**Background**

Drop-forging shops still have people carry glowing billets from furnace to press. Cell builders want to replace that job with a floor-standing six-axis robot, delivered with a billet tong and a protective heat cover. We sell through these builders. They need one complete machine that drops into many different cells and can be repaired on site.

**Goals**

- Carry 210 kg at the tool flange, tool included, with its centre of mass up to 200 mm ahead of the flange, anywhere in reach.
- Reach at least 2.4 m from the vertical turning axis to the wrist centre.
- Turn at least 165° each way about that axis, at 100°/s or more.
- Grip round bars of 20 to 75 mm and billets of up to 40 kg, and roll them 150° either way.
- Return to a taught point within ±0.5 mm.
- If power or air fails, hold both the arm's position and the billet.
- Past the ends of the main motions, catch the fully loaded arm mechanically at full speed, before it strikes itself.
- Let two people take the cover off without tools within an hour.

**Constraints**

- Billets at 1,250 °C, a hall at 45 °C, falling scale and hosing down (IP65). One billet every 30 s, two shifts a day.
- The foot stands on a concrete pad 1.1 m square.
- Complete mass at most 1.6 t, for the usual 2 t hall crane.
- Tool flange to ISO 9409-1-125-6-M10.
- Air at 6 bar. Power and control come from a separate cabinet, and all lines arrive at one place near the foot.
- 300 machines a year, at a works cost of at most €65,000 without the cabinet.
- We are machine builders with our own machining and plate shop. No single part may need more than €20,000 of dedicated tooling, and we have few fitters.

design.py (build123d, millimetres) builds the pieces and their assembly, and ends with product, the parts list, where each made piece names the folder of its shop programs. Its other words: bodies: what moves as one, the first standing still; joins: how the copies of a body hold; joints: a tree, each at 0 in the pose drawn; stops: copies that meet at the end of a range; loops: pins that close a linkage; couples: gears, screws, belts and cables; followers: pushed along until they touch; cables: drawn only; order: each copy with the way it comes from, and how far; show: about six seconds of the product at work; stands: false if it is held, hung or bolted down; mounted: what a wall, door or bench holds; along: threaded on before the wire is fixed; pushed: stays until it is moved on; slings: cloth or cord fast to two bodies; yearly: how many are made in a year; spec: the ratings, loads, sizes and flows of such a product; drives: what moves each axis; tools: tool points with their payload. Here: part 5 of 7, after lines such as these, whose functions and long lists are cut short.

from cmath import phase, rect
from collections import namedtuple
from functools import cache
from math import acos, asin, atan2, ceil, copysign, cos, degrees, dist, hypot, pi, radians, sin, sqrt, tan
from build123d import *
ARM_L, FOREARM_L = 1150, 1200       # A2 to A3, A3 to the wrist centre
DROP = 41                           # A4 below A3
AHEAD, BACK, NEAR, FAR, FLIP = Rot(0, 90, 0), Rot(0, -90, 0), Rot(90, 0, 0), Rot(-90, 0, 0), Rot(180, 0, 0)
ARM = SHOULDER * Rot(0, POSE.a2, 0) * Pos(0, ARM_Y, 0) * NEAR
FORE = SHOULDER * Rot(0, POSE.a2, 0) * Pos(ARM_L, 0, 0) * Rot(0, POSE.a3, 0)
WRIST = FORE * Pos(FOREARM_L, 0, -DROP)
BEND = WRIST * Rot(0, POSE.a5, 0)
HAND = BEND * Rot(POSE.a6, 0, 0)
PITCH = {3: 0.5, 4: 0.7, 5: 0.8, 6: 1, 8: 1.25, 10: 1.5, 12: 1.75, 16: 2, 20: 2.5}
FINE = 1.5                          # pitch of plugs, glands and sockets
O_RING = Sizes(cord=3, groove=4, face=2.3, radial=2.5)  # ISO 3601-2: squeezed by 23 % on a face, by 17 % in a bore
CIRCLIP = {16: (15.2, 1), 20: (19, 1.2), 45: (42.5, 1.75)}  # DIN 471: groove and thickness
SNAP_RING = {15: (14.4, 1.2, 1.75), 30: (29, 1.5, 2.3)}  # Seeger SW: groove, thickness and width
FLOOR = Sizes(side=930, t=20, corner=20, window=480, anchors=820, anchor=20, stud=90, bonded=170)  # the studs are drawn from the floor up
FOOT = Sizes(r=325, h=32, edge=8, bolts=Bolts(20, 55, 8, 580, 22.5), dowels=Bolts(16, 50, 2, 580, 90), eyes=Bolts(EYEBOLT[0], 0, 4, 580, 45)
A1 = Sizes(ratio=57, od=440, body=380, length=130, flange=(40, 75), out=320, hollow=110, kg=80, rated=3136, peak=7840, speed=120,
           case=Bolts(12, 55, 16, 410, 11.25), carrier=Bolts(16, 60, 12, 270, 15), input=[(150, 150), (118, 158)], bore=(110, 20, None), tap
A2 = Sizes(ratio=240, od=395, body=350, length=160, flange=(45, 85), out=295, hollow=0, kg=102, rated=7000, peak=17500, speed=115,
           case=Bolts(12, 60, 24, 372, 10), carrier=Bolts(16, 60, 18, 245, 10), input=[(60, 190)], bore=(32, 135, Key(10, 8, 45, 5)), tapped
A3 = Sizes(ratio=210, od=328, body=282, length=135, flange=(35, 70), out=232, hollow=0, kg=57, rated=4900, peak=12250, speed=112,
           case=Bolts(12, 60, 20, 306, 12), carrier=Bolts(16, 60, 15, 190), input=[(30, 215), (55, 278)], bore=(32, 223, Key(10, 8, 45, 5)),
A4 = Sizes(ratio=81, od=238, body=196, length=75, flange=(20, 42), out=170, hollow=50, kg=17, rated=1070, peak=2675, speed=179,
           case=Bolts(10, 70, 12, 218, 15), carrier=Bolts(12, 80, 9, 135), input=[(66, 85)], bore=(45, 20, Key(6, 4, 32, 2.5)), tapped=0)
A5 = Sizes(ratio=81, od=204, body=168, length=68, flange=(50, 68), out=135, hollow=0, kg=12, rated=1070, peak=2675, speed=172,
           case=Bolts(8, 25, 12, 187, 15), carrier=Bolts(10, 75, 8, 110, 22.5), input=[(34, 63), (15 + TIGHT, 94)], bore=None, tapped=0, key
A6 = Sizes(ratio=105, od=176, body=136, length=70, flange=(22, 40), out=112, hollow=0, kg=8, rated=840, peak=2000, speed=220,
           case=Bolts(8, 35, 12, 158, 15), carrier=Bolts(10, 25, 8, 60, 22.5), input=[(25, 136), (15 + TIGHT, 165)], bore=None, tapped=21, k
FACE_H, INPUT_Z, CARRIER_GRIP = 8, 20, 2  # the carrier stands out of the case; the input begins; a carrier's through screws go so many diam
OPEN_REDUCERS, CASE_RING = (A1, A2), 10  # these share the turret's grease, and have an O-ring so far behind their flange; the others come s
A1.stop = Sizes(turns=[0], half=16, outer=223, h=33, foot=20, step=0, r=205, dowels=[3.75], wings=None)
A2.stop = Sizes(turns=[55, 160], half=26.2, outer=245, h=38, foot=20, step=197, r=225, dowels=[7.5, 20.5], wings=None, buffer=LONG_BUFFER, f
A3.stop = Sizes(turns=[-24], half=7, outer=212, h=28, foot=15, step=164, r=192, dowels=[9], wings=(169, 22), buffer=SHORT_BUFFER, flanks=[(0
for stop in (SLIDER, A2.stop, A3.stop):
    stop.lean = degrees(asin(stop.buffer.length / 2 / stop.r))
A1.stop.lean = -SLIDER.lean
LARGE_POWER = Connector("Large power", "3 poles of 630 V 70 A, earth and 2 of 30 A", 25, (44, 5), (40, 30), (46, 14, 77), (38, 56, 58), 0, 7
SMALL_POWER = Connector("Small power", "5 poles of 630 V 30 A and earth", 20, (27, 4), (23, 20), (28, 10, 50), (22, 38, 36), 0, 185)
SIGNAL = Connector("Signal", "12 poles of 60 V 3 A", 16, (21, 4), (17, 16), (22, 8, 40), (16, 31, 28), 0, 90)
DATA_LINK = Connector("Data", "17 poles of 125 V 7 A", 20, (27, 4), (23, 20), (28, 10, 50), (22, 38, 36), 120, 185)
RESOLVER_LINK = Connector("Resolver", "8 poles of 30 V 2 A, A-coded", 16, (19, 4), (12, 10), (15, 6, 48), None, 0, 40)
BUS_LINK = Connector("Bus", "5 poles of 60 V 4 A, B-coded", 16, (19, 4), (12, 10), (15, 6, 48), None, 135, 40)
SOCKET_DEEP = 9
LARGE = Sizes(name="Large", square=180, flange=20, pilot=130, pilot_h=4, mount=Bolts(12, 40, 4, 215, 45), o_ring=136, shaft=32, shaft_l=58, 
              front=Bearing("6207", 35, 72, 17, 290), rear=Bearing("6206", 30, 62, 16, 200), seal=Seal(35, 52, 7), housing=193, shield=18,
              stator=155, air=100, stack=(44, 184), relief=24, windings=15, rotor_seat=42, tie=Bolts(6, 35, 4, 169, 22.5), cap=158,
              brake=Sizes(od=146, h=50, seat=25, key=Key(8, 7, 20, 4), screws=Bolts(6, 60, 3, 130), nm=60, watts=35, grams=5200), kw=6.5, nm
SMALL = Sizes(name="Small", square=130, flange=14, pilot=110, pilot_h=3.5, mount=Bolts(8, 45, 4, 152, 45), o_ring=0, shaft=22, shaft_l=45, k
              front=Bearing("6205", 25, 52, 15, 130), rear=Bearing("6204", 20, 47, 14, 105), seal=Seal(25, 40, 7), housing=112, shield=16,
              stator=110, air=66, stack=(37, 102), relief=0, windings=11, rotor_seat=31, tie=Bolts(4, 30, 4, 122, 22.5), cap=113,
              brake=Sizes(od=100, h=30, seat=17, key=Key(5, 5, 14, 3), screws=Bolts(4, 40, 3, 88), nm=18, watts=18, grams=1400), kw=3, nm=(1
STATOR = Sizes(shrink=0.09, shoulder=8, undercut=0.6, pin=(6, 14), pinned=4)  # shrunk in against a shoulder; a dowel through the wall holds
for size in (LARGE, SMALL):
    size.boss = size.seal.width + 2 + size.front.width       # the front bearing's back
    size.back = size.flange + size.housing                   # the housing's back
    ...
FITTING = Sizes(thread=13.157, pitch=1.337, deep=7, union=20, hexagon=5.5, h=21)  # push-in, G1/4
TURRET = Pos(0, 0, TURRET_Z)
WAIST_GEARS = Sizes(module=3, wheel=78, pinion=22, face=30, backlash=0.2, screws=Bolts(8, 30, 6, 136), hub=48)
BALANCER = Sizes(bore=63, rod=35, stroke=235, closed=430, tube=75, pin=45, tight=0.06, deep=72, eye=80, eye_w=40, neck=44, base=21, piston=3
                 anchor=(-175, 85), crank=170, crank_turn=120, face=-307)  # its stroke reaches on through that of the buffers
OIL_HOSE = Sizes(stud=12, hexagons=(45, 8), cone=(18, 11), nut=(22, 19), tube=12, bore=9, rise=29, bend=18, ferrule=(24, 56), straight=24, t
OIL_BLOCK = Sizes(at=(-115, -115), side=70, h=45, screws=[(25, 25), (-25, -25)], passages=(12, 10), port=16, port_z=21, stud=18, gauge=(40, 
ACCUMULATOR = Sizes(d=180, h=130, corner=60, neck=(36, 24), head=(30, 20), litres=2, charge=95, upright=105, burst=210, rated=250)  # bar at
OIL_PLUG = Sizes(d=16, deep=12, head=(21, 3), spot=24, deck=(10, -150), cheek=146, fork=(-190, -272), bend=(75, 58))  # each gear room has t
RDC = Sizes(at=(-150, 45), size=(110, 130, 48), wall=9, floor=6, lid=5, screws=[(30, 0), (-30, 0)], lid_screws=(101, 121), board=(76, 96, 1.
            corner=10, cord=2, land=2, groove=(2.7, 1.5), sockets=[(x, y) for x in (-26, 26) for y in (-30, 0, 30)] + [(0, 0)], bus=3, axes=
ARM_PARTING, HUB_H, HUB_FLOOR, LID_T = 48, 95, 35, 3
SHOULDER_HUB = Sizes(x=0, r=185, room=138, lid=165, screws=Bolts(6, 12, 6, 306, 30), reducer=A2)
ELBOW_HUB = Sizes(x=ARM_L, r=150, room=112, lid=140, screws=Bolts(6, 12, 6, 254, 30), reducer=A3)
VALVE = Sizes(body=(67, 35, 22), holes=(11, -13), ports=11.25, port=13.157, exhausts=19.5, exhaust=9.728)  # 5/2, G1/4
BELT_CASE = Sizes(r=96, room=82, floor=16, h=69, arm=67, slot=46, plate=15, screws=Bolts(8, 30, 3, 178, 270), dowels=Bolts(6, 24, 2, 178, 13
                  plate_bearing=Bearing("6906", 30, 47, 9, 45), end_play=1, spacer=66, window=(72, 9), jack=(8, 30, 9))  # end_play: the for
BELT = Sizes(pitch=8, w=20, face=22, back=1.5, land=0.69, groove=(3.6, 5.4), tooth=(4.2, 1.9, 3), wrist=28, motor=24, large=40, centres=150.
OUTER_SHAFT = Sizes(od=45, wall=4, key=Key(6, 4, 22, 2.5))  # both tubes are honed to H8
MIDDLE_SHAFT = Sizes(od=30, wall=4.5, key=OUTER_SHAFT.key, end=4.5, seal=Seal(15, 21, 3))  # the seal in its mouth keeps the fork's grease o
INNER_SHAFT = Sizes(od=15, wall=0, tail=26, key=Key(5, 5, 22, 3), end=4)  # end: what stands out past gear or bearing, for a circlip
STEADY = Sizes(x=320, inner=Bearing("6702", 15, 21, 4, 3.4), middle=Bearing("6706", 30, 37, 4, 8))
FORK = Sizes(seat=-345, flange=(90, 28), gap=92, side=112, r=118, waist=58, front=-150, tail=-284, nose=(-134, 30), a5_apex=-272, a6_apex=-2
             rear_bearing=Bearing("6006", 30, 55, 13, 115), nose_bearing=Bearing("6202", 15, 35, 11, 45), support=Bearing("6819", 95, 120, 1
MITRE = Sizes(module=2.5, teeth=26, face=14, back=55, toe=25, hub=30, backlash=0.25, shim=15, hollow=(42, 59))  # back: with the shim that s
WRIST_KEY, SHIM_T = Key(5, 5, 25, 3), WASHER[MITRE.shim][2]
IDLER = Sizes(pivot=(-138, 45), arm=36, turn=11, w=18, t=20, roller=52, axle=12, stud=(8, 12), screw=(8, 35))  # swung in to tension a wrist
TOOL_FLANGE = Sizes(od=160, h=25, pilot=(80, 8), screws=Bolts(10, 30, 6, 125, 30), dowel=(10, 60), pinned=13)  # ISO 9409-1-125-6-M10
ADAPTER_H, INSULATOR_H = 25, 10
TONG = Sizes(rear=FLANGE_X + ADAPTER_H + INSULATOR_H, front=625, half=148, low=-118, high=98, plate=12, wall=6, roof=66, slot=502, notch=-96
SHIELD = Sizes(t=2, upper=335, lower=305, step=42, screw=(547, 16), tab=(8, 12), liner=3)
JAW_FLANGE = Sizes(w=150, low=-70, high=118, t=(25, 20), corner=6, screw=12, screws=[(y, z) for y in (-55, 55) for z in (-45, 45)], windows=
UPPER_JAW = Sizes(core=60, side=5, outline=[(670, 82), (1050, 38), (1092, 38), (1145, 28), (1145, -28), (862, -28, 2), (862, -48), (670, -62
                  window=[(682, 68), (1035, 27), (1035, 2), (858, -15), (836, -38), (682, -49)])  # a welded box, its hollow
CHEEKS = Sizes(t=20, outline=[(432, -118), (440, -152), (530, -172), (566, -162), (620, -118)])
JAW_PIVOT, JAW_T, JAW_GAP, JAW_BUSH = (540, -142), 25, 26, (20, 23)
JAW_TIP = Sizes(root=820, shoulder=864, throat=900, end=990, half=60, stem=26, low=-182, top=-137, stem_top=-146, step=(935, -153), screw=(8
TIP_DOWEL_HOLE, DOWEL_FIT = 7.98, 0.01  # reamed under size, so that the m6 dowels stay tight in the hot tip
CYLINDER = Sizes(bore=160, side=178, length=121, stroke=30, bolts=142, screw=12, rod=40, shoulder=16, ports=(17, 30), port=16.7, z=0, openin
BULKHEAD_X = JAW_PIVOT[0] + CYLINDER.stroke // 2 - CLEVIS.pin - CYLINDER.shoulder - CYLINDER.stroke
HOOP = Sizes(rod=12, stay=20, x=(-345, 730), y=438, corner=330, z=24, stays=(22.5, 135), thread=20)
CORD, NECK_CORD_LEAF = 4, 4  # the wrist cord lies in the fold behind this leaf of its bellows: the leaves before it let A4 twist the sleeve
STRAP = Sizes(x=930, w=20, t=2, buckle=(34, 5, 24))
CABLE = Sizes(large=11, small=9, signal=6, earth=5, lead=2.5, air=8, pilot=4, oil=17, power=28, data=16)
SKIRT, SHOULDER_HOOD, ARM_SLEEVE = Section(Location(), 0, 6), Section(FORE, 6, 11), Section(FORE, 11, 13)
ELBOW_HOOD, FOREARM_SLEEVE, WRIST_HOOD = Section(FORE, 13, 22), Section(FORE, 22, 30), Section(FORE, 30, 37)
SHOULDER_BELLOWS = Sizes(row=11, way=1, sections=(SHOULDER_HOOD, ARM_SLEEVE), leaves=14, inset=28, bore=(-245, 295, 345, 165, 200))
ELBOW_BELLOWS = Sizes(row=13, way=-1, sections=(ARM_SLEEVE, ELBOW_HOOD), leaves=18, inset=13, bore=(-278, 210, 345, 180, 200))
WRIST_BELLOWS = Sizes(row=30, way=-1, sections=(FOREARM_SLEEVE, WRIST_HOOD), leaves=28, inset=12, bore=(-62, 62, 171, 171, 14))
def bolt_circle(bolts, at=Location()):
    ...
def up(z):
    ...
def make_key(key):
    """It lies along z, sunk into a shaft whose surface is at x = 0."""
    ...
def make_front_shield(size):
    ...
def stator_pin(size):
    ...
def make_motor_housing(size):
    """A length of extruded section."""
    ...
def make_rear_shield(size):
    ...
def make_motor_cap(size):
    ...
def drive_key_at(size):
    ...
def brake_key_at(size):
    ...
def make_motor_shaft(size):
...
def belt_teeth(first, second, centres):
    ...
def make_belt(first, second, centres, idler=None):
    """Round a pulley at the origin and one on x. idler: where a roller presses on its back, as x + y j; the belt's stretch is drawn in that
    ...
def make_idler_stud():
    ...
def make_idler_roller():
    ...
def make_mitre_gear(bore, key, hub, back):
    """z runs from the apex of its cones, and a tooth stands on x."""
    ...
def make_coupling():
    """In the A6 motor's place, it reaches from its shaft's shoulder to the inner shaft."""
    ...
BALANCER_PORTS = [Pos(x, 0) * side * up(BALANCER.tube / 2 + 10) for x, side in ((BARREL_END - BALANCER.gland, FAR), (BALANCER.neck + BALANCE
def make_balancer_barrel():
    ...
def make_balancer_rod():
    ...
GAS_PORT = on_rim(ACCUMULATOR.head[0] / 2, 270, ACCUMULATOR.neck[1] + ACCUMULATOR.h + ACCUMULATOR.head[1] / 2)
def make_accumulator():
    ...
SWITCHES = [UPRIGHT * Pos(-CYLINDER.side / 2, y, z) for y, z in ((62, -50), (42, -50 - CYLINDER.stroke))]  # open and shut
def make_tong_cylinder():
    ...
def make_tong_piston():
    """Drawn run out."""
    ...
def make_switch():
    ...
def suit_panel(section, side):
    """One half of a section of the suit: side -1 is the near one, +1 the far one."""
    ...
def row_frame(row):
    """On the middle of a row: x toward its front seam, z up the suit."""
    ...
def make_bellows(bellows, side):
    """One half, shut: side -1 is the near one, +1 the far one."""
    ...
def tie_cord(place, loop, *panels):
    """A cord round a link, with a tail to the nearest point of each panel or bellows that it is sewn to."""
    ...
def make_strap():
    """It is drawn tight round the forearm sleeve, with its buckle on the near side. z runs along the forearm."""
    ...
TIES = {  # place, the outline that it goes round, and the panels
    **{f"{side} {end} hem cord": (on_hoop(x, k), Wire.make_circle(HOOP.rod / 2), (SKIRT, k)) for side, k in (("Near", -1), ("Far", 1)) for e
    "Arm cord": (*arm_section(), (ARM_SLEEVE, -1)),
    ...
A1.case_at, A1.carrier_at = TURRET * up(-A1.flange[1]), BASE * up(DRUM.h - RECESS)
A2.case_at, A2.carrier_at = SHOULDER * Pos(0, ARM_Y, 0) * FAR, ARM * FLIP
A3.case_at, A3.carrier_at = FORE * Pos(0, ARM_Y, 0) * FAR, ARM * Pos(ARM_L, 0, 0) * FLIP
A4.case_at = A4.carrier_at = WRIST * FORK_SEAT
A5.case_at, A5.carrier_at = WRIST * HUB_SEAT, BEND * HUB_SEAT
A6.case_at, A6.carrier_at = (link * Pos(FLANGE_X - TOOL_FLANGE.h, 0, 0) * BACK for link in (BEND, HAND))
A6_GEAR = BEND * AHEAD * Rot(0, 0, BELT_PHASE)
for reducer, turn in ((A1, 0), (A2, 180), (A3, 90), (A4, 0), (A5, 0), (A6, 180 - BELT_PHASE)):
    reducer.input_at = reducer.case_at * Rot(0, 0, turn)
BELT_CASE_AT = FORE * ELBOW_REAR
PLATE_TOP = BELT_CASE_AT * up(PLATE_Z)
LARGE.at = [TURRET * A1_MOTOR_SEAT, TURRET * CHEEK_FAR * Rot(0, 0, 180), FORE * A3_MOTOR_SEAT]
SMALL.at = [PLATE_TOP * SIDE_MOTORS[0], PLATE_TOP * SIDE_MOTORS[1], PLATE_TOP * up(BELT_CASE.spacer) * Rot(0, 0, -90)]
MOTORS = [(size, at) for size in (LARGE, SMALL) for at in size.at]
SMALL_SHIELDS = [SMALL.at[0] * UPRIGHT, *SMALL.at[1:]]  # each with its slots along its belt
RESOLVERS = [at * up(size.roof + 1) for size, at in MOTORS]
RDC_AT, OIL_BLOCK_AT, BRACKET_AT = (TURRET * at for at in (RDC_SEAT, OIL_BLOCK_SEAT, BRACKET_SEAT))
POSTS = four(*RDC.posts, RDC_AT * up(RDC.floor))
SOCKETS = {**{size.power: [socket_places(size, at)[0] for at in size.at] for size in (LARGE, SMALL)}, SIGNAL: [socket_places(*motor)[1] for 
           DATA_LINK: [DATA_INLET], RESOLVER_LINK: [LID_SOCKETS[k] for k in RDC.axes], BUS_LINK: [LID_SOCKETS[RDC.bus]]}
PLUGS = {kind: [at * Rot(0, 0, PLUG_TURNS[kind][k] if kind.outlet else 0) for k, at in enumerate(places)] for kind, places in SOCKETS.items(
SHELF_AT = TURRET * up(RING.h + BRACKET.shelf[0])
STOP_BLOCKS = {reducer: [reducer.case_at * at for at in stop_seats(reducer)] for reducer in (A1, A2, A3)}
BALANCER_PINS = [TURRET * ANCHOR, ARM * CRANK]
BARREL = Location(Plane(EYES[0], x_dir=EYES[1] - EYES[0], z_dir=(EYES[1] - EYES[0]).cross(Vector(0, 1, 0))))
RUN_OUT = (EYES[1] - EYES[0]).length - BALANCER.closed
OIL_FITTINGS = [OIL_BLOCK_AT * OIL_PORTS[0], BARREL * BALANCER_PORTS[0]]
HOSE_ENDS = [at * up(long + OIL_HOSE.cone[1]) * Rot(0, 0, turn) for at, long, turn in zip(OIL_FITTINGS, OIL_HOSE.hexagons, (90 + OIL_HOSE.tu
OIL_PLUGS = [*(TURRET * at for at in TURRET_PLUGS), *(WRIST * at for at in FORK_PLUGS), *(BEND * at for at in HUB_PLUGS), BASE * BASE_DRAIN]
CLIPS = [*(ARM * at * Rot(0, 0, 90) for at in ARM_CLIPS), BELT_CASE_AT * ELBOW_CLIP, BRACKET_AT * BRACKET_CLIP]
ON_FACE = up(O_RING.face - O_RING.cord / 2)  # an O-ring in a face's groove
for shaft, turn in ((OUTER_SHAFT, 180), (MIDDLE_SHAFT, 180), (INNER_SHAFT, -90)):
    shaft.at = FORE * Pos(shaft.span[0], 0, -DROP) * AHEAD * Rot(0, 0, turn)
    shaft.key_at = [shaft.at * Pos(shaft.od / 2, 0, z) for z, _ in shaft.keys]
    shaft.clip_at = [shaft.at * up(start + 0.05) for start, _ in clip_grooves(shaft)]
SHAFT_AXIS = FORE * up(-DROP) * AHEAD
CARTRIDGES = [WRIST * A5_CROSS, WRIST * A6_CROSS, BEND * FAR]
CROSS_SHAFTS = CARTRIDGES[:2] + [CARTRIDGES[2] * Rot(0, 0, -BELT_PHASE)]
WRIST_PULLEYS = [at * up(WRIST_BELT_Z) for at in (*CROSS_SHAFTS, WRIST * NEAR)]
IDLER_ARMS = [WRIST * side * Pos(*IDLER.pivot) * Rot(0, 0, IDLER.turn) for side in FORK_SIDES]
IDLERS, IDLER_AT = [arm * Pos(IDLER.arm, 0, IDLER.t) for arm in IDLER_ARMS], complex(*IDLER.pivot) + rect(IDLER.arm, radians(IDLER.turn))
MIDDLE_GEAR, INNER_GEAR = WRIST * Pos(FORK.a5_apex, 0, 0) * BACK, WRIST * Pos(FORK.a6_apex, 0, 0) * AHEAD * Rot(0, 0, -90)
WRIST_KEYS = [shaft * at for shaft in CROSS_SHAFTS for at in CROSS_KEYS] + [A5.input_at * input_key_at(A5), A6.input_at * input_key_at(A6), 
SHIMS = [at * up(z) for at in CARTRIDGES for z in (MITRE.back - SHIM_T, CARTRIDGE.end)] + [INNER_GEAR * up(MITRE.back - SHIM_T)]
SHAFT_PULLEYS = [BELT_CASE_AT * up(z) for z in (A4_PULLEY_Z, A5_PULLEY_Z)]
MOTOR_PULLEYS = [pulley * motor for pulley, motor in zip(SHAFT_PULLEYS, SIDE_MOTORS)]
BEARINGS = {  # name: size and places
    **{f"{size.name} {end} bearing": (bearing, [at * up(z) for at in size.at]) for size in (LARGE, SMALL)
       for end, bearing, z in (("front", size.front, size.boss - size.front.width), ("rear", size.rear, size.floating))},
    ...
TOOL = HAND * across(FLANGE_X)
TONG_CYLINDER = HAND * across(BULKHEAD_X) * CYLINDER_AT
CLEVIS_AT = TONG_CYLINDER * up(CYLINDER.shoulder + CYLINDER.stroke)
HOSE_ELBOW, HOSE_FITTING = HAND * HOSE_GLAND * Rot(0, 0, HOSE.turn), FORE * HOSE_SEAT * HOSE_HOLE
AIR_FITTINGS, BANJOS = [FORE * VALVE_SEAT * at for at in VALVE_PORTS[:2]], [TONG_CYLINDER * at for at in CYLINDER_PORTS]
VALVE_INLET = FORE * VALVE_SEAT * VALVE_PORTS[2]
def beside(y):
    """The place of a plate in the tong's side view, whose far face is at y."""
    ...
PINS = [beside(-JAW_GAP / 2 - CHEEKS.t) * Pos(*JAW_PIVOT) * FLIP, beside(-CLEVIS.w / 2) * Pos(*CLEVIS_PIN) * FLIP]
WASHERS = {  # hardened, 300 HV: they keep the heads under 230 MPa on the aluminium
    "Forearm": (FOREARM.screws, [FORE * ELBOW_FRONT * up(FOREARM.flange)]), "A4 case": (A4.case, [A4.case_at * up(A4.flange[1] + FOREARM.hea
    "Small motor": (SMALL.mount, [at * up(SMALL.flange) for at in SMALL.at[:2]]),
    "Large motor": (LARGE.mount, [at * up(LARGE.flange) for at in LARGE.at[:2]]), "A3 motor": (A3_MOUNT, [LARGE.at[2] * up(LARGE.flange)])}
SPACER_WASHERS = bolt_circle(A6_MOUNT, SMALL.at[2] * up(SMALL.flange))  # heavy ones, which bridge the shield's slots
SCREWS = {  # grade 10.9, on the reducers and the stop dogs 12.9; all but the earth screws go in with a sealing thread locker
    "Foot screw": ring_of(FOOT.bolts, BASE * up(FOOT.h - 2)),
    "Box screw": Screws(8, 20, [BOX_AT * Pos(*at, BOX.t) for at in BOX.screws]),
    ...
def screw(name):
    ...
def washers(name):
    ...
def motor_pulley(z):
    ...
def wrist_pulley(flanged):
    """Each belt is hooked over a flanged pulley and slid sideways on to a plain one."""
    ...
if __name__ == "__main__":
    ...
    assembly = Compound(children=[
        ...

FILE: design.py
        A4.case_at * up(FACE_H) * make_output_seal(A4),  # A4 output seal-1
        A5.case_at * make_reducer_case(A5),  # A5 reducer case-1
        A5.carrier_at * make_reducer_carrier(A5),  # A5 reducer carrier-1
        A5.input_at * make_reducer_input(A5),  # A5 reducer input-1
        *[A5.case_at * up(z) * make_output_bearing(A5) for z in bearing_seats(A5)],  # A5 output bearing
        A5.case_at * up(FACE_H) * make_output_seal(A5),  # A5 output seal-1
        A6.case_at * make_reducer_case(A6),  # A6 reducer case-1
        A6.carrier_at * make_reducer_carrier(A6),  # A6 reducer carrier-1
        A6.input_at * make_reducer_input(A6),  # A6 reducer input-1
        *[A6.case_at * up(z) * make_output_bearing(A6) for z in bearing_seats(A6)],  # A6 output bearing

        A6.case_at * up(FACE_H) * make_output_seal(A6),  # A6 output seal-1
        A1.case_at * up(A1.flange[1] + CASE_RING) * make_o_ring(A1.body - 2 * O_RING.radial),  # A1 case O-ring-1
        A2.case_at * up(A2.flange[1] + CASE_RING) * make_o_ring(A2.body - 2 * O_RING.radial),  # A2 case O-ring-1
        A1.carrier_at * ON_FACE * make_o_ring(A1.face_ring),  # A1 face O-ring-1
        *[at * ON_FACE * make_o_ring(LARGE.o_ring) for at in LARGE.at],  # Motor O-ring
        *[at * make_front_shield(LARGE) for at in LARGE.at],  # Large front shield
        *[at * make_motor_housing(LARGE) for at in LARGE.at],  # Large motor housing
        *[at * make_rear_shield(LARGE) for at in LARGE.at],  # Large rear shield
        *[at * make_motor_cap(LARGE) for at in LARGE.at],  # Large motor cap
        *[at * make_motor_shaft(LARGE) for at in LARGE.at],  # Large motor shaft
        *[at * make_stator(LARGE) for at in LARGE.at],  # Large stator
        *[at * make_rotor(LARGE) for at in LARGE.at],  # Large rotor
        *[at * make_brake(LARGE) for at in LARGE.at],  # Large brake
        *[at * make_brake_disc(LARGE) for at in LARGE.at],  # Large brake disc
        *[at * up(LARGE.seal.width) * FLIP * make_seal(LARGE.seal) for at in LARGE.at],  # Large motor seal
        *[at * drive_key_at(LARGE) * make_key(LARGE.key) for at in LARGE.at],  # Large drive key
        *[at * brake_key_at(LARGE) * make_key(LARGE.brake.key) for at in LARGE.at],  # Large brake key
        *[at * up(LARGE.floating + LARGE.rear.width) * make_wave_spring(LARGE.rear) for at in LARGE.at],  # Large wave spring
        *[at * make_front_shield(SMALL) for at in SMALL_SHIELDS],  # Small front shield
        *[at * make_motor_housing(SMALL) for at in SMALL.at],  # Small motor housing
        *[at * make_rear_shield(SMALL) for at in SMALL.at],  # Small rear shield
        *[at * make_motor_cap(SMALL) for at in SMALL.at],  # Small motor cap
        *[at * make_motor_shaft(SMALL) for at in SMALL.at],  # Small motor shaft
        *[at * make_stator(SMALL) for at in SMALL.at],  # Small stator
        *[at * make_rotor(SMALL) for at in SMALL.at],  # Small rotor
        *[at * make_brake(SMALL) for at in SMALL.at],  # Small brake
        *[at * make_brake_disc(SMALL) for at in SMALL.at],  # Small brake disc
        *[at * up(SMALL.seal.width) * FLIP * make_seal(SMALL.seal) for at in SMALL.at],  # Small motor seal
        *[at * drive_key_at(SMALL) * make_key(SMALL.key) for at in SMALL.at],  # Small drive key
        *[at * brake_key_at(SMALL) * make_key(SMALL.brake.key) for at in SMALL.at],  # Small brake key
        *[at * up(SMALL.floating + SMALL.rear.width) * make_wave_spring(SMALL.rear) for at in SMALL.at],  # Small wave spring
        *[at * stator_pin(size) * make_dowel(*STATOR.pin) for size, at in MOTORS],  # Stator dowel
        *[at * make_resolver_stator() for at in RESOLVERS],  # Resolver stator
        *[at * make_resolver_rotor() for at in RESOLVERS],  # Resolver rotor
        *[at * make_socket(LARGE_POWER) for at in SOCKETS[LARGE_POWER]],  # Large power socket
        *[at * make_socket(SMALL_POWER) for at in SOCKETS[SMALL_POWER]],  # Small power socket
        *[at * make_socket(SIGNAL) for at in SOCKETS[SIGNAL]],  # Signal socket
        *[at * make_socket(DATA_LINK) for at in SOCKETS[DATA_LINK]],  # Data socket
        *[at * make_socket(RESOLVER_LINK) for at in SOCKETS[RESOLVER_LINK]],  # Resolver socket
        *[at * make_socket(BUS_LINK) for at in SOCKETS[BUS_LINK]],  # Bus socket
        *[at * make_plug(LARGE_POWER) for at in PLUGS[LARGE_POWER]],  # Large power plug
        *[at * make_plug(SMALL_POWER) for at in PLUGS[SMALL_POWER]],  # Small power plug
        *[at * make_plug(SIGNAL) for at in PLUGS[SIGNAL]],  # Signal plug
        *[at * make_plug(DATA_LINK) for at in PLUGS[DATA_LINK]],  # Data plug
        *[at * make_plug(RESOLVER_LINK) for at in PLUGS[RESOLVER_LINK]],  # Resolver plug
        *[at * make_plug(BUS_LINK) for at in PLUGS[BUS_LINK]],  # Bus plug
        *[at * make_inner_ring(BEARINGS["Large front bearing"][0]) for at in BEARINGS["Large front bearing"][1]],  # Large front bearing inner ring
        *[at * make_outer_ring(BEARINGS["Large front bearing"][0]) for at in BEARINGS["Large front bearing"][1]],  # Large front bearing outer ring
        *[at * make_inner_ring(BEARINGS["Large rear bearing"][0]) for at in BEARINGS["Large rear bearing"][1]],  # Large rear bearing inner ring
        *[at * make_outer_ring(BEARINGS["Large rear bearing"][0]) for at in BEARINGS["Large rear bearing"][1]],  # Large rear bearing outer ring
        *[at * make_inner_ring(BEARINGS["Small front bearing"][0]) for at in BEARINGS["Small front bearing"][1]],  # Small front bearing inner ring
        *[at * make_outer_ring(BEARINGS["Small front bearing"][0]) for at in BEARINGS["Small front bearing"][1]],  # Small front bearing outer ring
        *[at * make_inner_ring(BEARINGS["Small rear bearing"][0]) for at in BEARINGS["Small rear bearing"][1]],  # Small rear bearing inner ring
        *[at * make_outer_ring(BEARINGS["Small rear bearing"][0]) for at in BEARINGS["Small rear bearing"][1]],  # Small rear bearing outer ring
        *[at * make_inner_ring(BEARINGS["Belt case bearing"][0]) for at in BEARINGS["Belt case bearing"][1]],  # Belt case bearing inner ring
        *[at * make_outer_ring(BEARINGS["Belt case bearing"][0]) for at in BEARINGS["Belt case bearing"][1]],  # Belt case bearing outer ring
        *[at * make_inner_ring(BEARINGS["Plate bearing"][0]) for at in BEARINGS["Plate bearing"][1]],  # Plate bearing inner ring
        *[at * make_outer_ring(BEARINGS["Plate bearing"][0]) for at in BEARINGS["Plate bearing"][1]],  # Plate bearing outer ring
        *[at * make_inner_ring(BEARINGS["Fork bearing"][0]) for at in BEARINGS["Fork bearing"][1]],  # Fork bearing inner ring
        *[at * make_outer_ring(BEARINGS["Fork bearing"][0]) for at in BEARINGS["Fork bearing"][1]],  # Fork bearing outer ring
        *[at * make_inner_ring(BEARINGS["Nose bearing"][0]) for at in BEARINGS["Nose bearing"][1]],  # Nose bearing inner ring
        *[at * make_outer_ring(BEARINGS["Nose bearing"][0]) for at in BEARINGS["Nose bearing"][1]],  # Nose bearing outer ring
        *[at * make_inner_ring(BEARINGS["Support bearing"][0]) for at in BEARINGS["Support bearing"][1]],  # Support bearing inner ring
        *[at * make_outer_ring(BEARINGS["Support bearing"][0]) for at in BEARINGS["Support bearing"][1]],  # Support bearing outer ring
        *[at * make_inner_ring(BEARINGS["Cross bearing"][0]) for at in BEARINGS["Cross bearing"][1]],  # Cross bearing inner ring
        *[at * make_outer_ring(BEARINGS["Cross bearing"][0]) for at in BEARINGS["Cross bearing"][1]],  # Cross bearing outer ring
        RDC_AT * make_resolver_box(),  # Resolver box-1
        RDC_AT * up(RDC.size[2]) * make_resolver_box_lid(),  # Resolver box lid-1
        RDC_AT * up(RDC.floor + RDC.post) * make_resolver_board(),  # Resolver board-1
        RDC_AT * up(RDC.size[2] - RDC.groove[1] + RDC.cord / 2) * make_lid_ring(),  # Lid seal-1
        BRACKET_AT * make_harness_bracket(),  # Harness bracket-1
        SHELF_AT * make_harness_shelf(),  # Harness shelf-1
        *[at * make_standoff() for at in POSTS],  # Standoff
        *[at * make_balancer_pin() for at in BALANCER_PINS],  # Balancer pin
        *[at * make_washer(BALANCER.pin) for at in BALANCER_PINS],  # Balancer washer
        *[at * up(EYE_GRIP + 0.05) * make_circlip(BALANCER.pin) for at in BALANCER_PINS],  # Balancer circlip
        BARREL * make_balancer_barrel(),  # Balancer barrel-1
        BARREL * Pos(RUN_OUT, 0, 0) * make_balancer_rod(),  # Balancer rod-1
        BARREL * BALANCER_PORTS[1] * make_nipple(BALANCER.port),  # Breather-1
        OIL_BLOCK_AT * make_oil_block(),  # Oil block-1
        OIL_BLOCK_AT * up(OIL_BLOCK.h) * make_accumulator(),  # Accumulator-1
        OIL_BLOCK_AT * up(OIL_BLOCK.h) * GAS_PORT * make_nipple(FITTING.thread),  # Bursting disc-1
        OIL_BLOCK_AT * OIL_PORTS[1] * make_gauge(),  # Pressure gauge-1
        OIL_BLOCK_AT * OIL_PORTS[2] * make_nipple(OIL_BLOCK.port, OIL_PLUG.deep, 30),  # Fill valve-1
        OIL_FITTINGS[0] * make_adapter(OIL_BLOCK.port, OIL_HOSE.hexagons[0]),  # Block adapter-1
        OIL_FITTINGS[1] * make_adapter(BALANCER.port, OIL_HOSE.hexagons[1]),  # Cylinder adapter-1
        HOSE_ENDS[0] * make_hose_end(),  # Block hose end-1
        HOSE_ENDS[1] * make_hose_end(),  # Cylinder hose end-1
        *[at * make_oil_plug() for at in OIL_PLUGS],  # Oil plug
        ARM * make_lower_arm(),  # Lower arm-1
        ARM * up(HUB_H) * make_hub_lid(SHOULDER_HUB),  # Shoulder lid-1
        ARM * Pos(ARM_L, 0, HUB_H) * make_hub_lid(ELBOW_HUB),  # Elbow lid-1
        *[at * make_clip() for at in CLIPS],  # Cable clip
        FORE * make_elbow_housing(),  # Elbow housing-1
        FORE * ELBOW_FRONT * make_forearm(),  # Forearm-1
        BELT_CASE_AT * make_belt_case(),  # Belt case-1
        *[BELT_CASE_AT * at * make_closing_cap() for at in SIDE_MOTORS],  # Closing cap
        *[at * make_dowel(*BELT_CASE.dowels[:2]) for at in bolt_circle(BELT_CASE.dowels, BELT_CASE_AT * up(BELT_CASE.h - BELT_CASE.dowels.length / 2))],  # Plate dowel
        BELT_CASE_AT * up(BELT_CASE.h) * make_motor_plate(),  # Motor plate-1
        PLATE_TOP * make_motor_spacer(),  # Motor spacer-1
        FORE * VALVE_SEAT * make_valve(),  # Valve-1
        *[FORE * VALVE_SEAT * at * make_nipple(VALVE.exhaust) for at in VALVE_EXHAUSTS],  # Silencer
        *[at * make_fitting(FITTING.thread, CABLE.air) for at in AIR_FITTINGS],  # Air fitting
        VALVE_INLET * make_fitting(FITTING.thread, CABLE.air),  # Check fitting-1
        OUTER_SHAFT.at * make_long_shaft(OUTER_SHAFT),  # Outer shaft-1
        MIDDLE_SHAFT.at * make_long_shaft(MIDDLE_SHAFT),  # Middle shaft-1
        INNER_SHAFT.at * make_long_shaft(INNER_SHAFT),  # Inner shaft-1
        *[at * make_inner_ring(STEADY.inner) for at in BEARINGS["Inner steady"][1]],  # Inner steady inner ring
        *[at * make_outer_ring(STEADY.inner) for at in BEARINGS["Inner steady"][1]],  # Inner steady outer ring
        *[at * make_inner_ring(STEADY.middle) for at in BEARINGS["Middle steady"][1]],  # Middle steady inner ring
        *[at * make_outer_ring(STEADY.middle) for at in BEARINGS["Middle steady"][1]],  # Middle steady outer ring
        SHAFT_AXIS * up(MIDDLE_SHAFT.span[1] - MIDDLE_SHAFT.seal.width) * make_seal(MIDDLE_SHAFT.seal),  # Tube seal-1
        *[at * make_snap_ring(MIDDLE_SHAFT.od) for at in MIDDLE_SHAFT.clip_at],  # Middle circlip
        *[at * make_snap_ring(INNER_SHAFT.od) for at in INNER_SHAFT.clip_at],  # Inner circlip
        MIDDLE_GEAR * up(MITRE.hollow[1]) * make_washer(MIDDLE_SHAFT.od),  # Hollow gear shim-1
        WRIST * FORK_NOSE * make_nose_plate(),  # Nose plate-1
        *[at * make_key(OUTER_SHAFT.key) for at in (OUTER_SHAFT.key_at[0], *MIDDLE_SHAFT.key_at)],  # Tube key
        OUTER_SHAFT.key_at[1] * make_key(A4.bore[2]),  # A4 input key-1
        INNER_SHAFT.key_at[0] * make_key(INNER_SHAFT.key),  # Coupling key-1
        SMALL.at[2] * make_coupling(),  # Coupling-1
        SHAFT_PULLEYS[0] * make_pulley(BELT.large, OUTER_SHAFT.od, OUTER_SHAFT.key, (52, -PULLEY_GAP, PULLEY_W), True),  # A4 shaft pulley-1
        SHAFT_PULLEYS[1] * make_pulley(BELT.large, MIDDLE_SHAFT.od, MIDDLE_SHAFT.key, (38, 0, PULLEY_W), True),  # A5 shaft pulley-1
        MOTOR_PULLEYS[0] * motor_pulley(A4_PULLEY_Z),  # A4 motor pulley-1
        MOTOR_PULLEYS[1] * motor_pulley(A5_PULLEY_Z),  # A5 motor pulley-1
        *[at * Rot(0, 0, turn) * make_belt(BELT.large, BELT.motor, BELT.centres) for at, turn in zip(SHAFT_PULLEYS, (180, 90))],  # Motor belt
        WRIST * make_fork(),  # Fork-1
        BEND * make_bend_housing(),  # Bend housing-1
        *[WRIST * at * make_wrist_cover() for at in FORK_SIDES],  # Wrist cover
        *[at * make_cartridge() for at in CARTRIDGES],  # Cartridge
        *[at * make_cross_shaft() for at in CROSS_SHAFTS],  # Cross shaft
        *[at * make_key(WRIST_KEY) for at in WRIST_KEYS],  # Wrist key
        *[at * make_washer(MITRE.shim) for at in SHIMS],  # Shim
        *[at * make_mitre_gear(INNER_SHAFT.od, WRIST_KEY, MITRE.hub, MITRE.back - SHIM_T) for at in (*CROSS_SHAFTS, A6_GEAR, INNER_GEAR)],  # Mitre gear
        MIDDLE_GEAR * make_mitre_gear(MIDDLE_SHAFT.od, MIDDLE_SHAFT.key, *MITRE.hollow),  # Hollow mitre gear-1
        *[at * wrist_pulley(flanged=True) for at in WRIST_PULLEYS[:2]],  # Wrist pulley
        *[at * wrist_pulley(flanged=False) for at in WRIST_PULLEYS[2:]],  # Plain pulley
        *[at * make_idler_arm() for at in IDLER_ARMS],  # Idler arm
        *[at * make_idler_stud() for at in IDLERS],  # Idler stud
        *[at * make_idler_roller() for at in IDLERS],  # Idler roller
        WRIST_PULLEYS[0] * make_belt(BELT.wrist, BELT.wrist, -FORK.a5_apex, IDLER_AT - FORK.a5_apex),  # A5 belt-1
        WRIST_PULLEYS[1] * Rot(0, 0, -90) * make_belt(BELT.wrist, BELT.wrist, -FORK.a6_apex, IDLER_AT - FORK.a6_apex),  # A6 belt-1
        TOOL * make_tool_flange(),  # Tool flange-1
        *[at * make_dowel(*A6.dowels[:2]) for at in bolt_circle(A6.dowels, A6.carrier_at * up(-A6.dowels.length / 2))],  # Carrier dowel
        TOOL * DOWEL_AT * up(-TOOL_FLANGE.pinned) * make_dowel(*TOOL_FLANGE.dowel),  # Dowel-1
        TOOL * make_tong_adapter(),  # Tong adapter-1
        TOOL * up(ADAPTER_H) * make_insulator(),  # Insulator-1
        HAND * across(TONG.rear) * make_tong_rear_plate(),  # Tong rear plate-1
        HAND * across(TONG.front - TONG.plate) * make_tong_front_plate(),  # Tong front plate-1
        HAND * make_tong_tray(),  # Tong tray-1
        HAND * up(TONG.high - 3 - TONG.wall) * make_tong_roof(),  # Tong roof-1
        HAND * across(BULKHEAD_X) * make_bulkhead(),  # Bulkhead-1
        *[beside(y) * make_cheek() for y in (-JAW_GAP / 2, JAW_GAP / 2 + CHEEKS.t)],  # Cheek
        HAND * make_upper_shield(),  # Upper shield-1
        *[beside(y) * make_lower_shield() for y in (-TONG.half - SHIELD.liner, TONG.half + SHIELD.liner + SHIELD.t)],  # Lower shield
        *[beside(y) * make_side_liner() for y in (-TONG.half, TONG.half + SHIELD.liner)],  # Side liner
        HAND * Pos((TONG.rear + TONG.front) / 2, 0, TONG.high - SHIELD.liner) * make_top_liner(),  # Top liner-1
        HAND * across(TONG.front) * make_jaw_spacer(),  # Jaw spacer-1
        HAND * across(TONG.front + JAW_FLANGE.t[0]) * make_jaw_flange(),  # Jaw flange-1
        beside(UPPER_JAW.core / 2) * make_upper_jaw(),  # Upper jaw-1
        beside(UPPER_JAW.core / 2) * make_jaw_insert(),  # Jaw insert-1
        beside(UPPER_JAW.core / 2) * INSERT_BOLT * make_washer(16),  # Insert washer-1
        *[beside(y) * make_jaw_side() for y in (-UPPER_JAW.core / 2, UPPER_JAW.core / 2 + UPPER_JAW.side)],  # Jaw side
        beside(JAW_T / 2) * make_lower_jaw(),  # Lower jaw-1
        HAND * make_jaw_tip(),  # Jaw tip-1
        *[HAND * at * up(-1) * FLIP * make_dowel(JAW_TIP.dowel[0] + DOWEL_FIT, JAW_TIP.dowel[1]) for at in TIP_DOWELS],  # Tip dowel
        beside(JAW_T / 2) * Pos(*JAW_PIVOT) * make_jaw_bush(),  # Jaw bush-1
        PINS[0] * make_pin(*JAW_PIN, JAW_PIN_SEAT),  # Jaw pin-1
        PINS[0] * up(JAW_PIN[1] + 0.05) * make_circlip(JAW_PIN[0]),  # Jaw circlip-1
        PINS[1] * make_pin(*LEVER_PIN),  # Clevis pin-1
        PINS[1] * up(LEVER_PIN[1] + 0.05) * make_circlip(LEVER_PIN[0]),  # Clevis circlip-1
        TONG_CYLINDER * make_tong_cylinder(),  # Tong cylinder-1
        TONG_CYLINDER * make_tong_piston(),  # Tong piston-1
        *[TONG_CYLINDER * at * make_switch() for at in SWITCHES],  # Jaw switch
        BANJOS[0] * make_banjo(BACK),  # Holding valve-1
        BANJOS[1] * make_banjo(AHEAD),  # Branch fitting-1
        CLEVIS_AT * make_clevis(),  # Clevis-1
        HOSE_ELBOW * make_hose_elbow(),  # Hose elbow-1
        FORE * HOSE_SEAT * make_hose_bracket(),  # Hose bracket-1
        HOSE_FITTING * make_hose_fitting(),  # Hose fitting-1

        TURRET * up(HOOP_Z) * make_hoop(),  # Hoop-1
        *[TURRET * at * make_stay(HOOP.stays[0]) for at in STAY_SEATS[0]],  # Front stay
        *[TURRET * at * make_stay(HOOP.stays[1]) for at in STAY_SEATS[1]],  # Rear stay
        SKIRT.frame * suit_panel(SKIRT, -1),  # Near skirt-1
        SKIRT.frame * suit_panel(SKIRT, 1),  # Far skirt-1
        SHOULDER_HOOD.frame * suit_panel(SHOULDER_HOOD, -1),  # Near shoulder hood-1
        SHOULDER_HOOD.frame * suit_panel(SHOULDER_HOOD, 1),  # Far shoulder hood-1
        ARM_SLEEVE.frame * suit_panel(ARM_SLEEVE, -1),  # Near arm sleeve-1
        ARM_SLEEVE.frame * suit_panel(ARM_SLEEVE, 1),  # Far arm sleeve-1
        ELBOW_HOOD.frame * suit_panel(ELBOW_HOOD, -1),  # Near elbow hood-1
        ELBOW_HOOD.frame * suit_panel(ELBOW_HOOD, 1),  # Far elbow hood-1
        FOREARM_SLEEVE.frame * suit_panel(FOREARM_SLEEVE, -1),  # Near forearm sleeve-1
        FOREARM_SLEEVE.frame * suit_panel(FOREARM_SLEEVE, 1),  # Far forearm sleeve-1
        WRIST_HOOD.frame * suit_panel(WRIST_HOOD, -1),  # Near wrist hood-1
        WRIST_HOOD.frame * suit_panel(WRIST_HOOD, 1),  # Far wrist hood-1
        row_frame(SHOULDER_BELLOWS.row) * make_bellows(SHOULDER_BELLOWS, -1),  # Near shoulder bellows-1
        row_frame(SHOULDER_BELLOWS.row) * make_bellows(SHOULDER_BELLOWS, 1),  # Far shoulder bellows-1
        row_frame(ELBOW_BELLOWS.row) * make_bellows(ELBOW_BELLOWS, -1),  # Near elbow bellows-1
        row_frame(ELBOW_BELLOWS.row) * make_bellows(ELBOW_BELLOWS, 1),  # Far elbow bellows-1
        row_frame(WRIST_BELLOWS.row) * make_bellows(WRIST_BELLOWS, -1),  # Near wrist bellows-1
        row_frame(WRIST_BELLOWS.row) * make_bellows(WRIST_BELLOWS, 1),  # Far wrist bellows-1
        TIES["Near front hem cord"][0] * tie_cord(*TIES["Near front hem cord"]),  # Near front hem cord-1
        TIES["Near rear hem cord"][0] * tie_cord(*TIES["Near rear hem cord"]),  # Near rear hem cord-1
        TIES["Far front hem cord"][0] * tie_cord(*TIES["Far front hem cord"]),  # Far front hem cord-1
        TIES["Far rear hem cord"][0] * tie_cord(*TIES["Far rear hem cord"]),  # Far rear hem cord-1
        TIES["Arm cord"][0] * tie_cord(*TIES["Arm cord"]),  # Arm cord-1
        TIES["Elbow cord"][0] * tie_cord(*TIES["Elbow cord"]),  # Elbow cord-1
        TIES["Wrist cord"][0] * tie_cord(*TIES["Wrist cord"]),  # Wrist cord-1
        TIES["Tong cord"][0] * tie_cord(*TIES["Tong cord"]),  # Tong cord-1
        FORE * Pos(STRAP.x, 0, -DROP) * AHEAD * make_strap(),  # Strap-1
        *washers("Forearm"),  # Forearm washer
        *washers("A4 case"),  # A4 case washer
        *washers("Small motor"),  # Small motor washer
        *washers("Large motor"),  # Large motor washer
        *washers("A3 motor"),  # A3 motor washer
        *[at * make_washer("heavy") for at in SPACER_WASHERS],  # Spacer washer
        *[at * screw("A1 carrier screw") for at in SCREWS["A1 carrier screw"].places],  # A1 carrier screw
        *[at * screw("A1 case screw") for at in SCREWS["A1 case screw"].places],  # A1 case screw
        *[at * screw("A1 stop screw") for at in SCREWS["A1 stop screw"].places],  # A1 stop screw
        *[at * screw("A2 carrier screw") for at in SCREWS["A2 carrier screw"].places],  # A2 carrier screw
        *[at * screw("A2 case screw") for at in SCREWS["A2 case screw"].places],  # A2 case screw
        *[at * screw("A2 stop screw") for at in SCREWS["A2 stop screw"].places],  # A2 stop screw
        *[at * screw("A3 carrier screw") for at in SCREWS["A3 carrier screw"].places],  # A3 carrier screw
        *[at * screw("A3 case screw") for at in SCREWS["A3 case screw"].places],  # A3 case screw
        *[at * screw("A3 motor screw") for at in SCREWS["A3 motor screw"].places],  # A3 motor screw
        *[at * screw("A3 stop screw") for at in SCREWS["A3 stop screw"].places],  # A3 stop screw
        *[at * screw("A4 carrier screw") for at in SCREWS["A4 carrier screw"].places],  # A4 carrier screw
        *[at * screw("A4 case screw") for at in SCREWS["A4 case screw"].places],  # A4 case screw
        *[at * screw("A5 carrier screw") for at in SCREWS["A5 carrier screw"].places],  # A5 carrier screw
        *[at * screw("A5 case screw") for at in SCREWS["A5 case screw"].places],  # A5 case screw
        *[at * screw("A6 carrier screw") for at in SCREWS["A6 carrier screw"].places],  # A6 carrier screw
        *[at * screw("A6 case screw") for at in SCREWS["A6 case screw"].places],  # A6 case screw
        *[at * screw("Adapter screw") for at in SCREWS["Adapter screw"].places],  # Adapter screw
        *[at * screw("Belt case screw") for at in SCREWS["Belt case screw"].places],  # Belt case screw
        *[at * screw("Board screw") for at in SCREWS["Board screw"].places],  # Board screw
        *[at * screw("Box lid screw") for at in SCREWS["Box lid screw"].places],  # Box lid screw
        *[at * screw("Box screw") for at in SCREWS["Box screw"].places],  # Box screw
        *[at * screw("Bracket screw") for at in SCREWS["Bracket screw"].places],  # Bracket screw
        *[at * screw("Cartridge screw") for at in SCREWS["Cartridge screw"].places],  # Cartridge screw
        *[at * screw("Clevis screw") for at in SCREWS["Clevis screw"].places],  # Clevis screw
        *[at * screw("Clip screw") for at in SCREWS["Clip screw"].places],  # Clip screw
        *[at * screw("Cover screw") for at in SCREWS["Cover screw"].places],  # Cover screw
        *[at * screw("Cylinder screw") for at in SCREWS["Cylinder screw"].places],  # Cylinder screw
        *[at * screw("Dog screw") for at in SCREWS["Dog screw"].places],  # Dog screw
        *[at * screw("Earth screw") for at in SCREWS["Earth screw"].places],  # Earth screw
        *[at * screw("Foot screw") for at in SCREWS["Foot screw"].places],  # Foot screw
        *[at * screw("Forearm screw") for at in SCREWS["Forearm screw"].places],  # Forearm screw
        *[at * screw("Frame earth screw") for at in SCREWS["Frame earth screw"].places],  # Frame earth screw
        *[at * screw("Hose bracket screw") for at in SCREWS["Hose bracket screw"].places],  # Hose bracket screw
        *[at * screw("Hub lid screw") for at in SCREWS["Hub lid screw"].places],  # Hub lid screw
        *[at * screw("Idler screw") for at in SCREWS["Idler screw"].places],  # Idler screw
        *[at * screw("Insert bolt") for at in SCREWS["Insert bolt"].places],  # Insert bolt
        *[at * screw("Jack screw") for at in SCREWS["Jack screw"].places],  # Jack screw
        *[at * screw("Jaw screw") for at in SCREWS["Jaw screw"].places],  # Jaw screw
        *[at * screw("Large brake screw") for at in SCREWS["Large brake screw"].places],  # Large brake screw
        *[at * screw("Large cap screw") for at in SCREWS["Large cap screw"].places],  # Large cap screw
        *[at * screw("Large motor screw") for at in SCREWS["Large motor screw"].places],  # Large motor screw
        *[at * screw("Large shield screw") for at in SCREWS["Large shield screw"].places],  # Large shield screw
        *[at * screw("Motor plate screw") for at in SCREWS["Motor plate screw"].places],  # Motor plate screw
        *[at * screw("Nose screw") for at in SCREWS["Nose screw"].places],  # Nose screw
        *[at * screw("Oil block screw") for at in SCREWS["Oil block screw"].places],  # Oil block screw
        *[at * screw("Resolver box screw") for at in SCREWS["Resolver box screw"].places],  # Resolver box screw
        *[at * screw("Resolver lid screw") for at in SCREWS["Resolver lid screw"].places],  # Resolver lid screw
        *[at * screw("Shield screw") for at in SCREWS["Shield screw"].places],  # Shield screw
        *[at * screw("Small brake screw") for at in SCREWS["Small brake screw"].places],  # Small brake screw
        *[at * screw("Small cap screw") for at in SCREWS["Small cap screw"].places],  # Small cap screw
        *[at * screw("Small motor screw") for at in SCREWS["Small motor screw"].places],  # Small motor screw
        *[at * screw("Small shield screw") for at in SCREWS["Small shield screw"].places],  # Small shield screw
        *[at * screw("Socket screw") for at in SCREWS["Socket screw"].places],  # Socket screw
        *[at * screw("Spacer screw") for at in SCREWS["Spacer screw"].places],  # Spacer screw
        *[at * screw("Tip screw") for at in SCREWS["Tip screw"].places],  # Tip screw
        *[at * screw("Tong screw") for at in SCREWS["Tong screw"].places],  # Tong screw
        *[at * screw("Valve screw") for at in SCREWS["Valve screw"].places],  # Valve screw
        *[at * screw("Wheel screw") for at in SCREWS["Wheel screw"].places],  # Wheel screw
    ])


# ---------------------------------------------------------------- product: pieces
def spot(place, x=0, y=0, z=0):
    return list((place * Pos(x, y, z)).position)


def way(place, x=0, y=0, z=1):
    return list(((place * Pos(x, y, z)).position - place.position).normalized())


def one(*names):
    return [f"{name}-1" for name in names]


def copies(name, count, batch=0):
    return [f"{name}-{batch * count + k + 1}" for k in range(count)]


def every(*names):
    return [copy for name in names for copy in copies(name, len(SCREWS[name].places))]


def washered(*names):
    return [copy for name in names for part in ("screw", "washer") for copy in copies(f"{name} {part}", len(SCREWS[f"{name} screw"].places))]


def made(material, finish, *names):
    return {name: {"folder": name.lower().replace(" ", "_"), "material": material, "finish": finish} for name in names}


def bought(what, material, finish, grams, *threads):
    return {"bought": what, "material": material, "finish": finish, "grams": round(grams, 1), **({"threads": list(threads)} if threads else {})}


def thread(d, place, start, end, male=False, pitch=None):
    return {"male": male, "d": d, "pitch": pitch or PITCH[d], "from": spot(place, z=start), "to": spot(place, z=end)}


def stud(d, length, pitch=FINE):
    return thread(d, Location(), 0, -length, True, pitch)


def key_piece(key):
    return bought(f"round-ended key {key.w} x {key.h} x {key.length}, DIN 6885", "steel C45", "bright steel", key.w * key.h * key.length * 0.0074)


def seal_piece(seal):
    return bought(f"rotary shaft seal {seal.bore} x {seal.od} x {seal.width}, type A, FKM", "rubber FKM", "black rubber", (seal.od ** 2 - seal.bore ** 2) * seal.width / 570)


def snap_ring_piece(d):
    floor, t, w = SNAP_RING[d]
    return bought(f"shaft snap ring Seeger SW {d}, {t} thick, groove {floor} x {t + 0.1:.1f}", "spring steel", "blackened spring steel", d * w * t / 40) | {"flexible": True}


def circlip_piece(d):
    floor, t = CIRCLIP[d]
    return bought(f"shaft circlip DIN 471 {d} x {t}, groove {floor} x {t + 0.1:.1f}", "spring steel", "blackened spring steel", d * d * t / 380) | {"flexible": True}


def pulley_piece(teeth, bore, rims="flanged"):
    return bought(f"timing pulley HTD {BELT.pitch}M, {teeth} teeth, {rims}, {BELT.w} mm belt, bore {bore}, keyway", "steel", "blackened steel", ((2 * pitch_r(teeth) - BELT.groove[0]) ** 2 - bore ** 2) * PULLEY_W / 155)


def belt_piece(*sizes):
    length = belt_teeth(*sizes) * BELT.pitch
    return bought(f"high-torque toothed belt HTD {length}-{BELT.pitch}M-{BELT.w}, aramid cord, 1400 N working pull", "rubber CR", "black rubber", length * 0.11)


O_RINGS = ("A1 case O-ring", "A1 face O-ring", "A2 case O-ring")


def reducer_pieces(axis, reducer):
    what = f"cycloidal reducer {reducer.ratio}:1, {reducer.rated} N m, flange {reducer.od}, with {'reamed locating holes, ' * (reducer in STOP_BLOCKS)}output bearings and " + ("seals" if reducer in OPEN_REDUCERS else "grease, sealed at both ends")
    grams, (front, rear), (d, end) = 1000 * reducer.kg, reducer.flange, reducer.input[0]
    shaft, ring = (d ** 2 - reducer.hollow ** 2) * end / 175, reducer.out * section(reducer) ** 2 / 42
    case = [thread(reducer.case.d, at, front, rear) for at in bolt_circle(reducer.case) if reducer is A4]
    carrier = [thread(reducer.carrier.d, at, 0, reducer.tapped) for at in bolt_circle(reducer.carrier) if reducer.tapped]
    gear = [thread(WAIST_GEARS.screws.d, at, 0, -14) for at in bolt_circle(WAIST_GEARS.screws, up(reducer.input[0][1])) if reducer is A1]
    return {f"{axis} reducer case": bought(what, "ductile iron", "blackened steel", 0.34 * grams - ring, *case), f"{axis} reducer carrier": bought(what, "hardened steel", "bright steel", 0.66 * grams - shaft - ring, *carrier),
            f"{axis} reducer input": bought(what, "hardened steel", "bright steel", shaft, *gear), f"{axis} output bearing": bought(what, "bearing steel 100Cr6", "chrome", ring),
            f"{axis} output seal": bought(what, "rubber FKM", "black rubber", ring / 7),
            **{name: bought(what, "rubber FKM", "black rubber", reducer.out / 30) for name in O_RINGS if name.startswith(axis)}}


def motor_pieces(size):
    n, brake = size.name, size.brake
    kit, holds = f"frameless servo motor {size.stator} x {size.stack[1] - size.stack[0]}, 400 V, {size.kw} kW, with thermistor and locating hole", f"spring-applied brake {brake.nm} N m, 24 V {brake.watts} W"
    return {**made("aluminium 6061-T6", "black paint", f"{n} front shield", f"{n} rear shield", f"{n} motor cap"), **made("aluminium 6063-T6", "black paint", f"{n} motor housing"),
            **made("steel C45", "bright steel", f"{n} motor shaft"), f"{n} stator": bought(kit, "electrical steel and copper", "copper", size.grams[0]),
            f"{n} rotor": bought(kit, "steel and magnets", "bright steel", size.grams[1]), f"{n} brake": bought(holds, "steel", "zinc steel", 0.88 * brake.grams),
            f"{n} brake disc": bought(holds, "steel", "blackened steel", 0.12 * brake.grams), f"{n} motor seal": seal_piece(size.seal), f"{n} drive key": key_piece(size.key), f"{n} brake key": key_piece(brake.key),
            f"{n} wave spring": bought(f"wave spring washer for a {size.rear.od} mm bearing", "spring steel", "blackened spring steel", size.rear.od / 25) | {"flexible": True}}


def connector_pieces(kind):
    d, start, mouth = kind.barrel[0], kind.plug[1], kind.collar[1] + kind.barrel[1]
    what, pitch = f"M{d}, {kind.poles}, IP67", FINE if d > 30 else 1
    return {f"{kind.name} socket": bought(f"keyed panel socket {what}", "brass", "nickel", 0.3 * kind.grams, stud(kind.thread, SOCKET_DEEP), thread(d, Location(), mouth, start, True, pitch)),
            f"{kind.name} plug": bought(f"keyed {'angled' if kind.outlet else 'straight'} plug {what}", "brass", "nickel", 0.7 * kind.grams, thread(d, Location(), start, mouth, pitch=pitch))}


def bearing_piece(bearing, share):
    return bought(f"sealed ball bearing {bearing.name}, {bearing.bore} x {bearing.od} x {bearing.width}", "bearing steel 100Cr6", "chrome", share * bearing.grams)


REDUCERS = {"A1": A1, "A2": A2, "A3": A3, "A4": A4, "A5": A5, "A6": A6}
SUIT = {"skirt": SKIRT, "shoulder hood": SHOULDER_HOOD, "arm sleeve": ARM_SLEEVE, "elbow hood": ELBOW_HOOD, "forearm sleeve": FOREARM_SLEEVE, "wrist hood": WRIST_HOOD}
BELLOWS = {"shoulder bellows": SHOULDER_BELLOWS, "elbow bellows": ELBOW_BELLOWS, "wrist bellows": WRIST_BELLOWS}
BLACK, ORANGE, SOOT = "#17181a paint", "#e0690f paint", "#2b2926 paint"
RESOLVER_UNIT, POWER_UNIT = "frameless resolver size 21, to 7 V 50 mA at 8 kHz, ratio 0.5", "modular connector size 32 B, 690 V, 10 poles of 70 A, 9 of 40 A, 12 of 10 A and earth, with latched hood"
BALANCER_UNIT = f"hydraulic cylinder {BALANCER.bore}/{BALANCER.rod} x {BALANCER.stroke}, eyes with maintenance-free PTFE-lined bushes for {BALANCER.pin} mm pins, {ACCUMULATOR.rated} bar"
TONG_UNIT, VALVE_UNIT = f"compact air cylinder {CYLINDER.bore} x {CYLINDER.stroke}, FKM seals, with two 24 V proximity switches", "solenoid valve 5/2, spring return, G1/4, 8 bar, coil 24 V DC 3 W, with terminal box"
IDLER_UNIT, PUSH_IN = f"smooth belt idler {IDLER.roller} x {BELT.face} on stud M{IDLER.stud[0]}, sealed bearings", f"{CABLE.air} mm tube, 10 bar"
PIECES = {
    **made("mild steel S235", BLACK, "Floor plate", "Frame wall", "Gusset", "Deck", "Box tray", "Box top", "Box lid"), **made("ductile iron", BLACK, "Base"),
    **made("steel C45", "blackened steel", "A1 stop block", "A2 stop block", "A3 stop block", "Stop dog", "Stop slider"),
    **made("ductile iron", ORANGE, "Turret", "Lower arm"), **made("mild steel S235", ORANGE, "Shoulder lid", "Elbow lid", "Harness bracket", "Harness shelf"),
    **made("aluminium A356", ORANGE, "Elbow housing", "Forearm", "Fork", "Bend housing", "Wrist cover"),  # the foundry delivers the four links aged to T6
    **made("aluminium 6061-T6", "aluminium", "Belt case", "Motor plate", "Motor spacer", "Resolver box", "Resolver box lid"), **made("FR4", "green plastic", "Resolver board"),
    **made("case-hardening steel 16MnCr5", "bright steel", "Waist wheel", "Waist pinion", "Balancer pin"), **made("case-hardening steel 16MnCr5", "blackened steel", "Jaw pin"),
    **made("case-hardening steel 16MnCr5", "bright steel", "Clevis pin"),
    **made("steel C45", "bright steel", "Guard tube", "Oil block", "Outer shaft", "Middle shaft", "Inner shaft", "Cartridge", "Cross shaft", "Clevis"),
    **made("alloy steel 42CrMo4", "blackened steel", "Tool flange"), **made("aluminium 7075-T6", "aluminium", "Tong adapter"),
    **made("phenolic laminate", "#4a3626 plastic", "Insulator", "Side liner", "Top liner"),
    **made("stainless steel 304", "stainless steel", "Upper shield", "Lower shield", "Hoop", "Front stay", "Rear stay"), **made("mild steel S235", "zinc steel", "Idler arm"),  # the rods are cold-drawn
    **made("mild steel S235", SOOT, "Tong rear plate", "Tong front plate", "Tong tray", "Tong roof", "Bulkhead", "Cheek", "Jaw spacer"),
    **made("structural steel S355", SOOT, "Jaw flange", "Upper jaw", "Jaw side"),
    **made("alloy steel 42CrMo4", SOOT, "Lower jaw"), **made("alloy steel 42CrMo4", "blackened steel", "Jaw insert", "Jaw tip"),  # the plate comes quenched and tempered
    **made("fabric", "aluminium", *[f"{side} {name}" for name in SUIT for side in ("Near", "Far")]),
    **made("mild steel S235", "zinc steel", "Nose plate", "Hose bracket"),
    **made("fabric", "aluminium", *[f"{side} {name}" for name in BELLOWS for side in ("Near", "Far")]),
    **{name: {"bought": f"braided aramid cord {CORD} mm", "material": "fabric", "finish": "#c9b26a fabric"} for name in TIES},
    "Strap": {"bought": f"aluminised aramid strap {STRAP.w} mm with cam buckle", "material": "fabric", "finish": "aluminium"},
    **{name: piece for axis, reducer in REDUCERS.items() for name, piece in reducer_pieces(axis, reducer).items()}, **motor_pieces(LARGE), **motor_pieces(SMALL),
    **{f"{name} {ring} ring": bearing_piece(bearing, share) for name, (bearing, _) in BEARINGS.items() for ring, share in (("inner", 0.3), ("outer", 0.7))},
    **{name: {"bought": f"{screws.standard} M{screws.d}x{screws.length}", "finish": "blackened steel"} for name, screws in SCREWS.items()},
    "Shield screw": {"bought": "ISO7380 M6x12", "finish": "stainless steel"}, "Insert washer": {"bought": "ISO7089 M16", "finish": "blackened steel"},
    "Anchor stud": bought(f"bonded anchor rod M{FLOOR.anchor}, grade 8.8, {FLOOR.stud + FLOOR.bonded} long, with resin capsule, set {FLOOR.bonded} deep", "steel", "zinc steel", 210, stud(FLOOR.anchor, FLOOR.stud, PITCH[FLOOR.anchor])),  # its mass above the floor
    "Anchor washer": {"bought": f"ISO7089 M{FLOOR.anchor}"}, "Anchor nut": {"bought": f"ISO4032 M{FLOOR.anchor}"}, **{f"{name} washer": {"bought": f"ISO7089 M{bolts.d}"} for name, (bolts, _) in WASHERS.items()},
    **{name: {"bought": "ISO2338 {}x{}".format(*pin)} for name, pin in (("Dowel", TOOL_FLANGE.dowel), ("Carrier dowel", A6.dowels), ("Plate dowel", BELT_CASE.dowels), ("Foot dowel", FOOT.dowels), ("Stator dowel", STATOR.pin))},
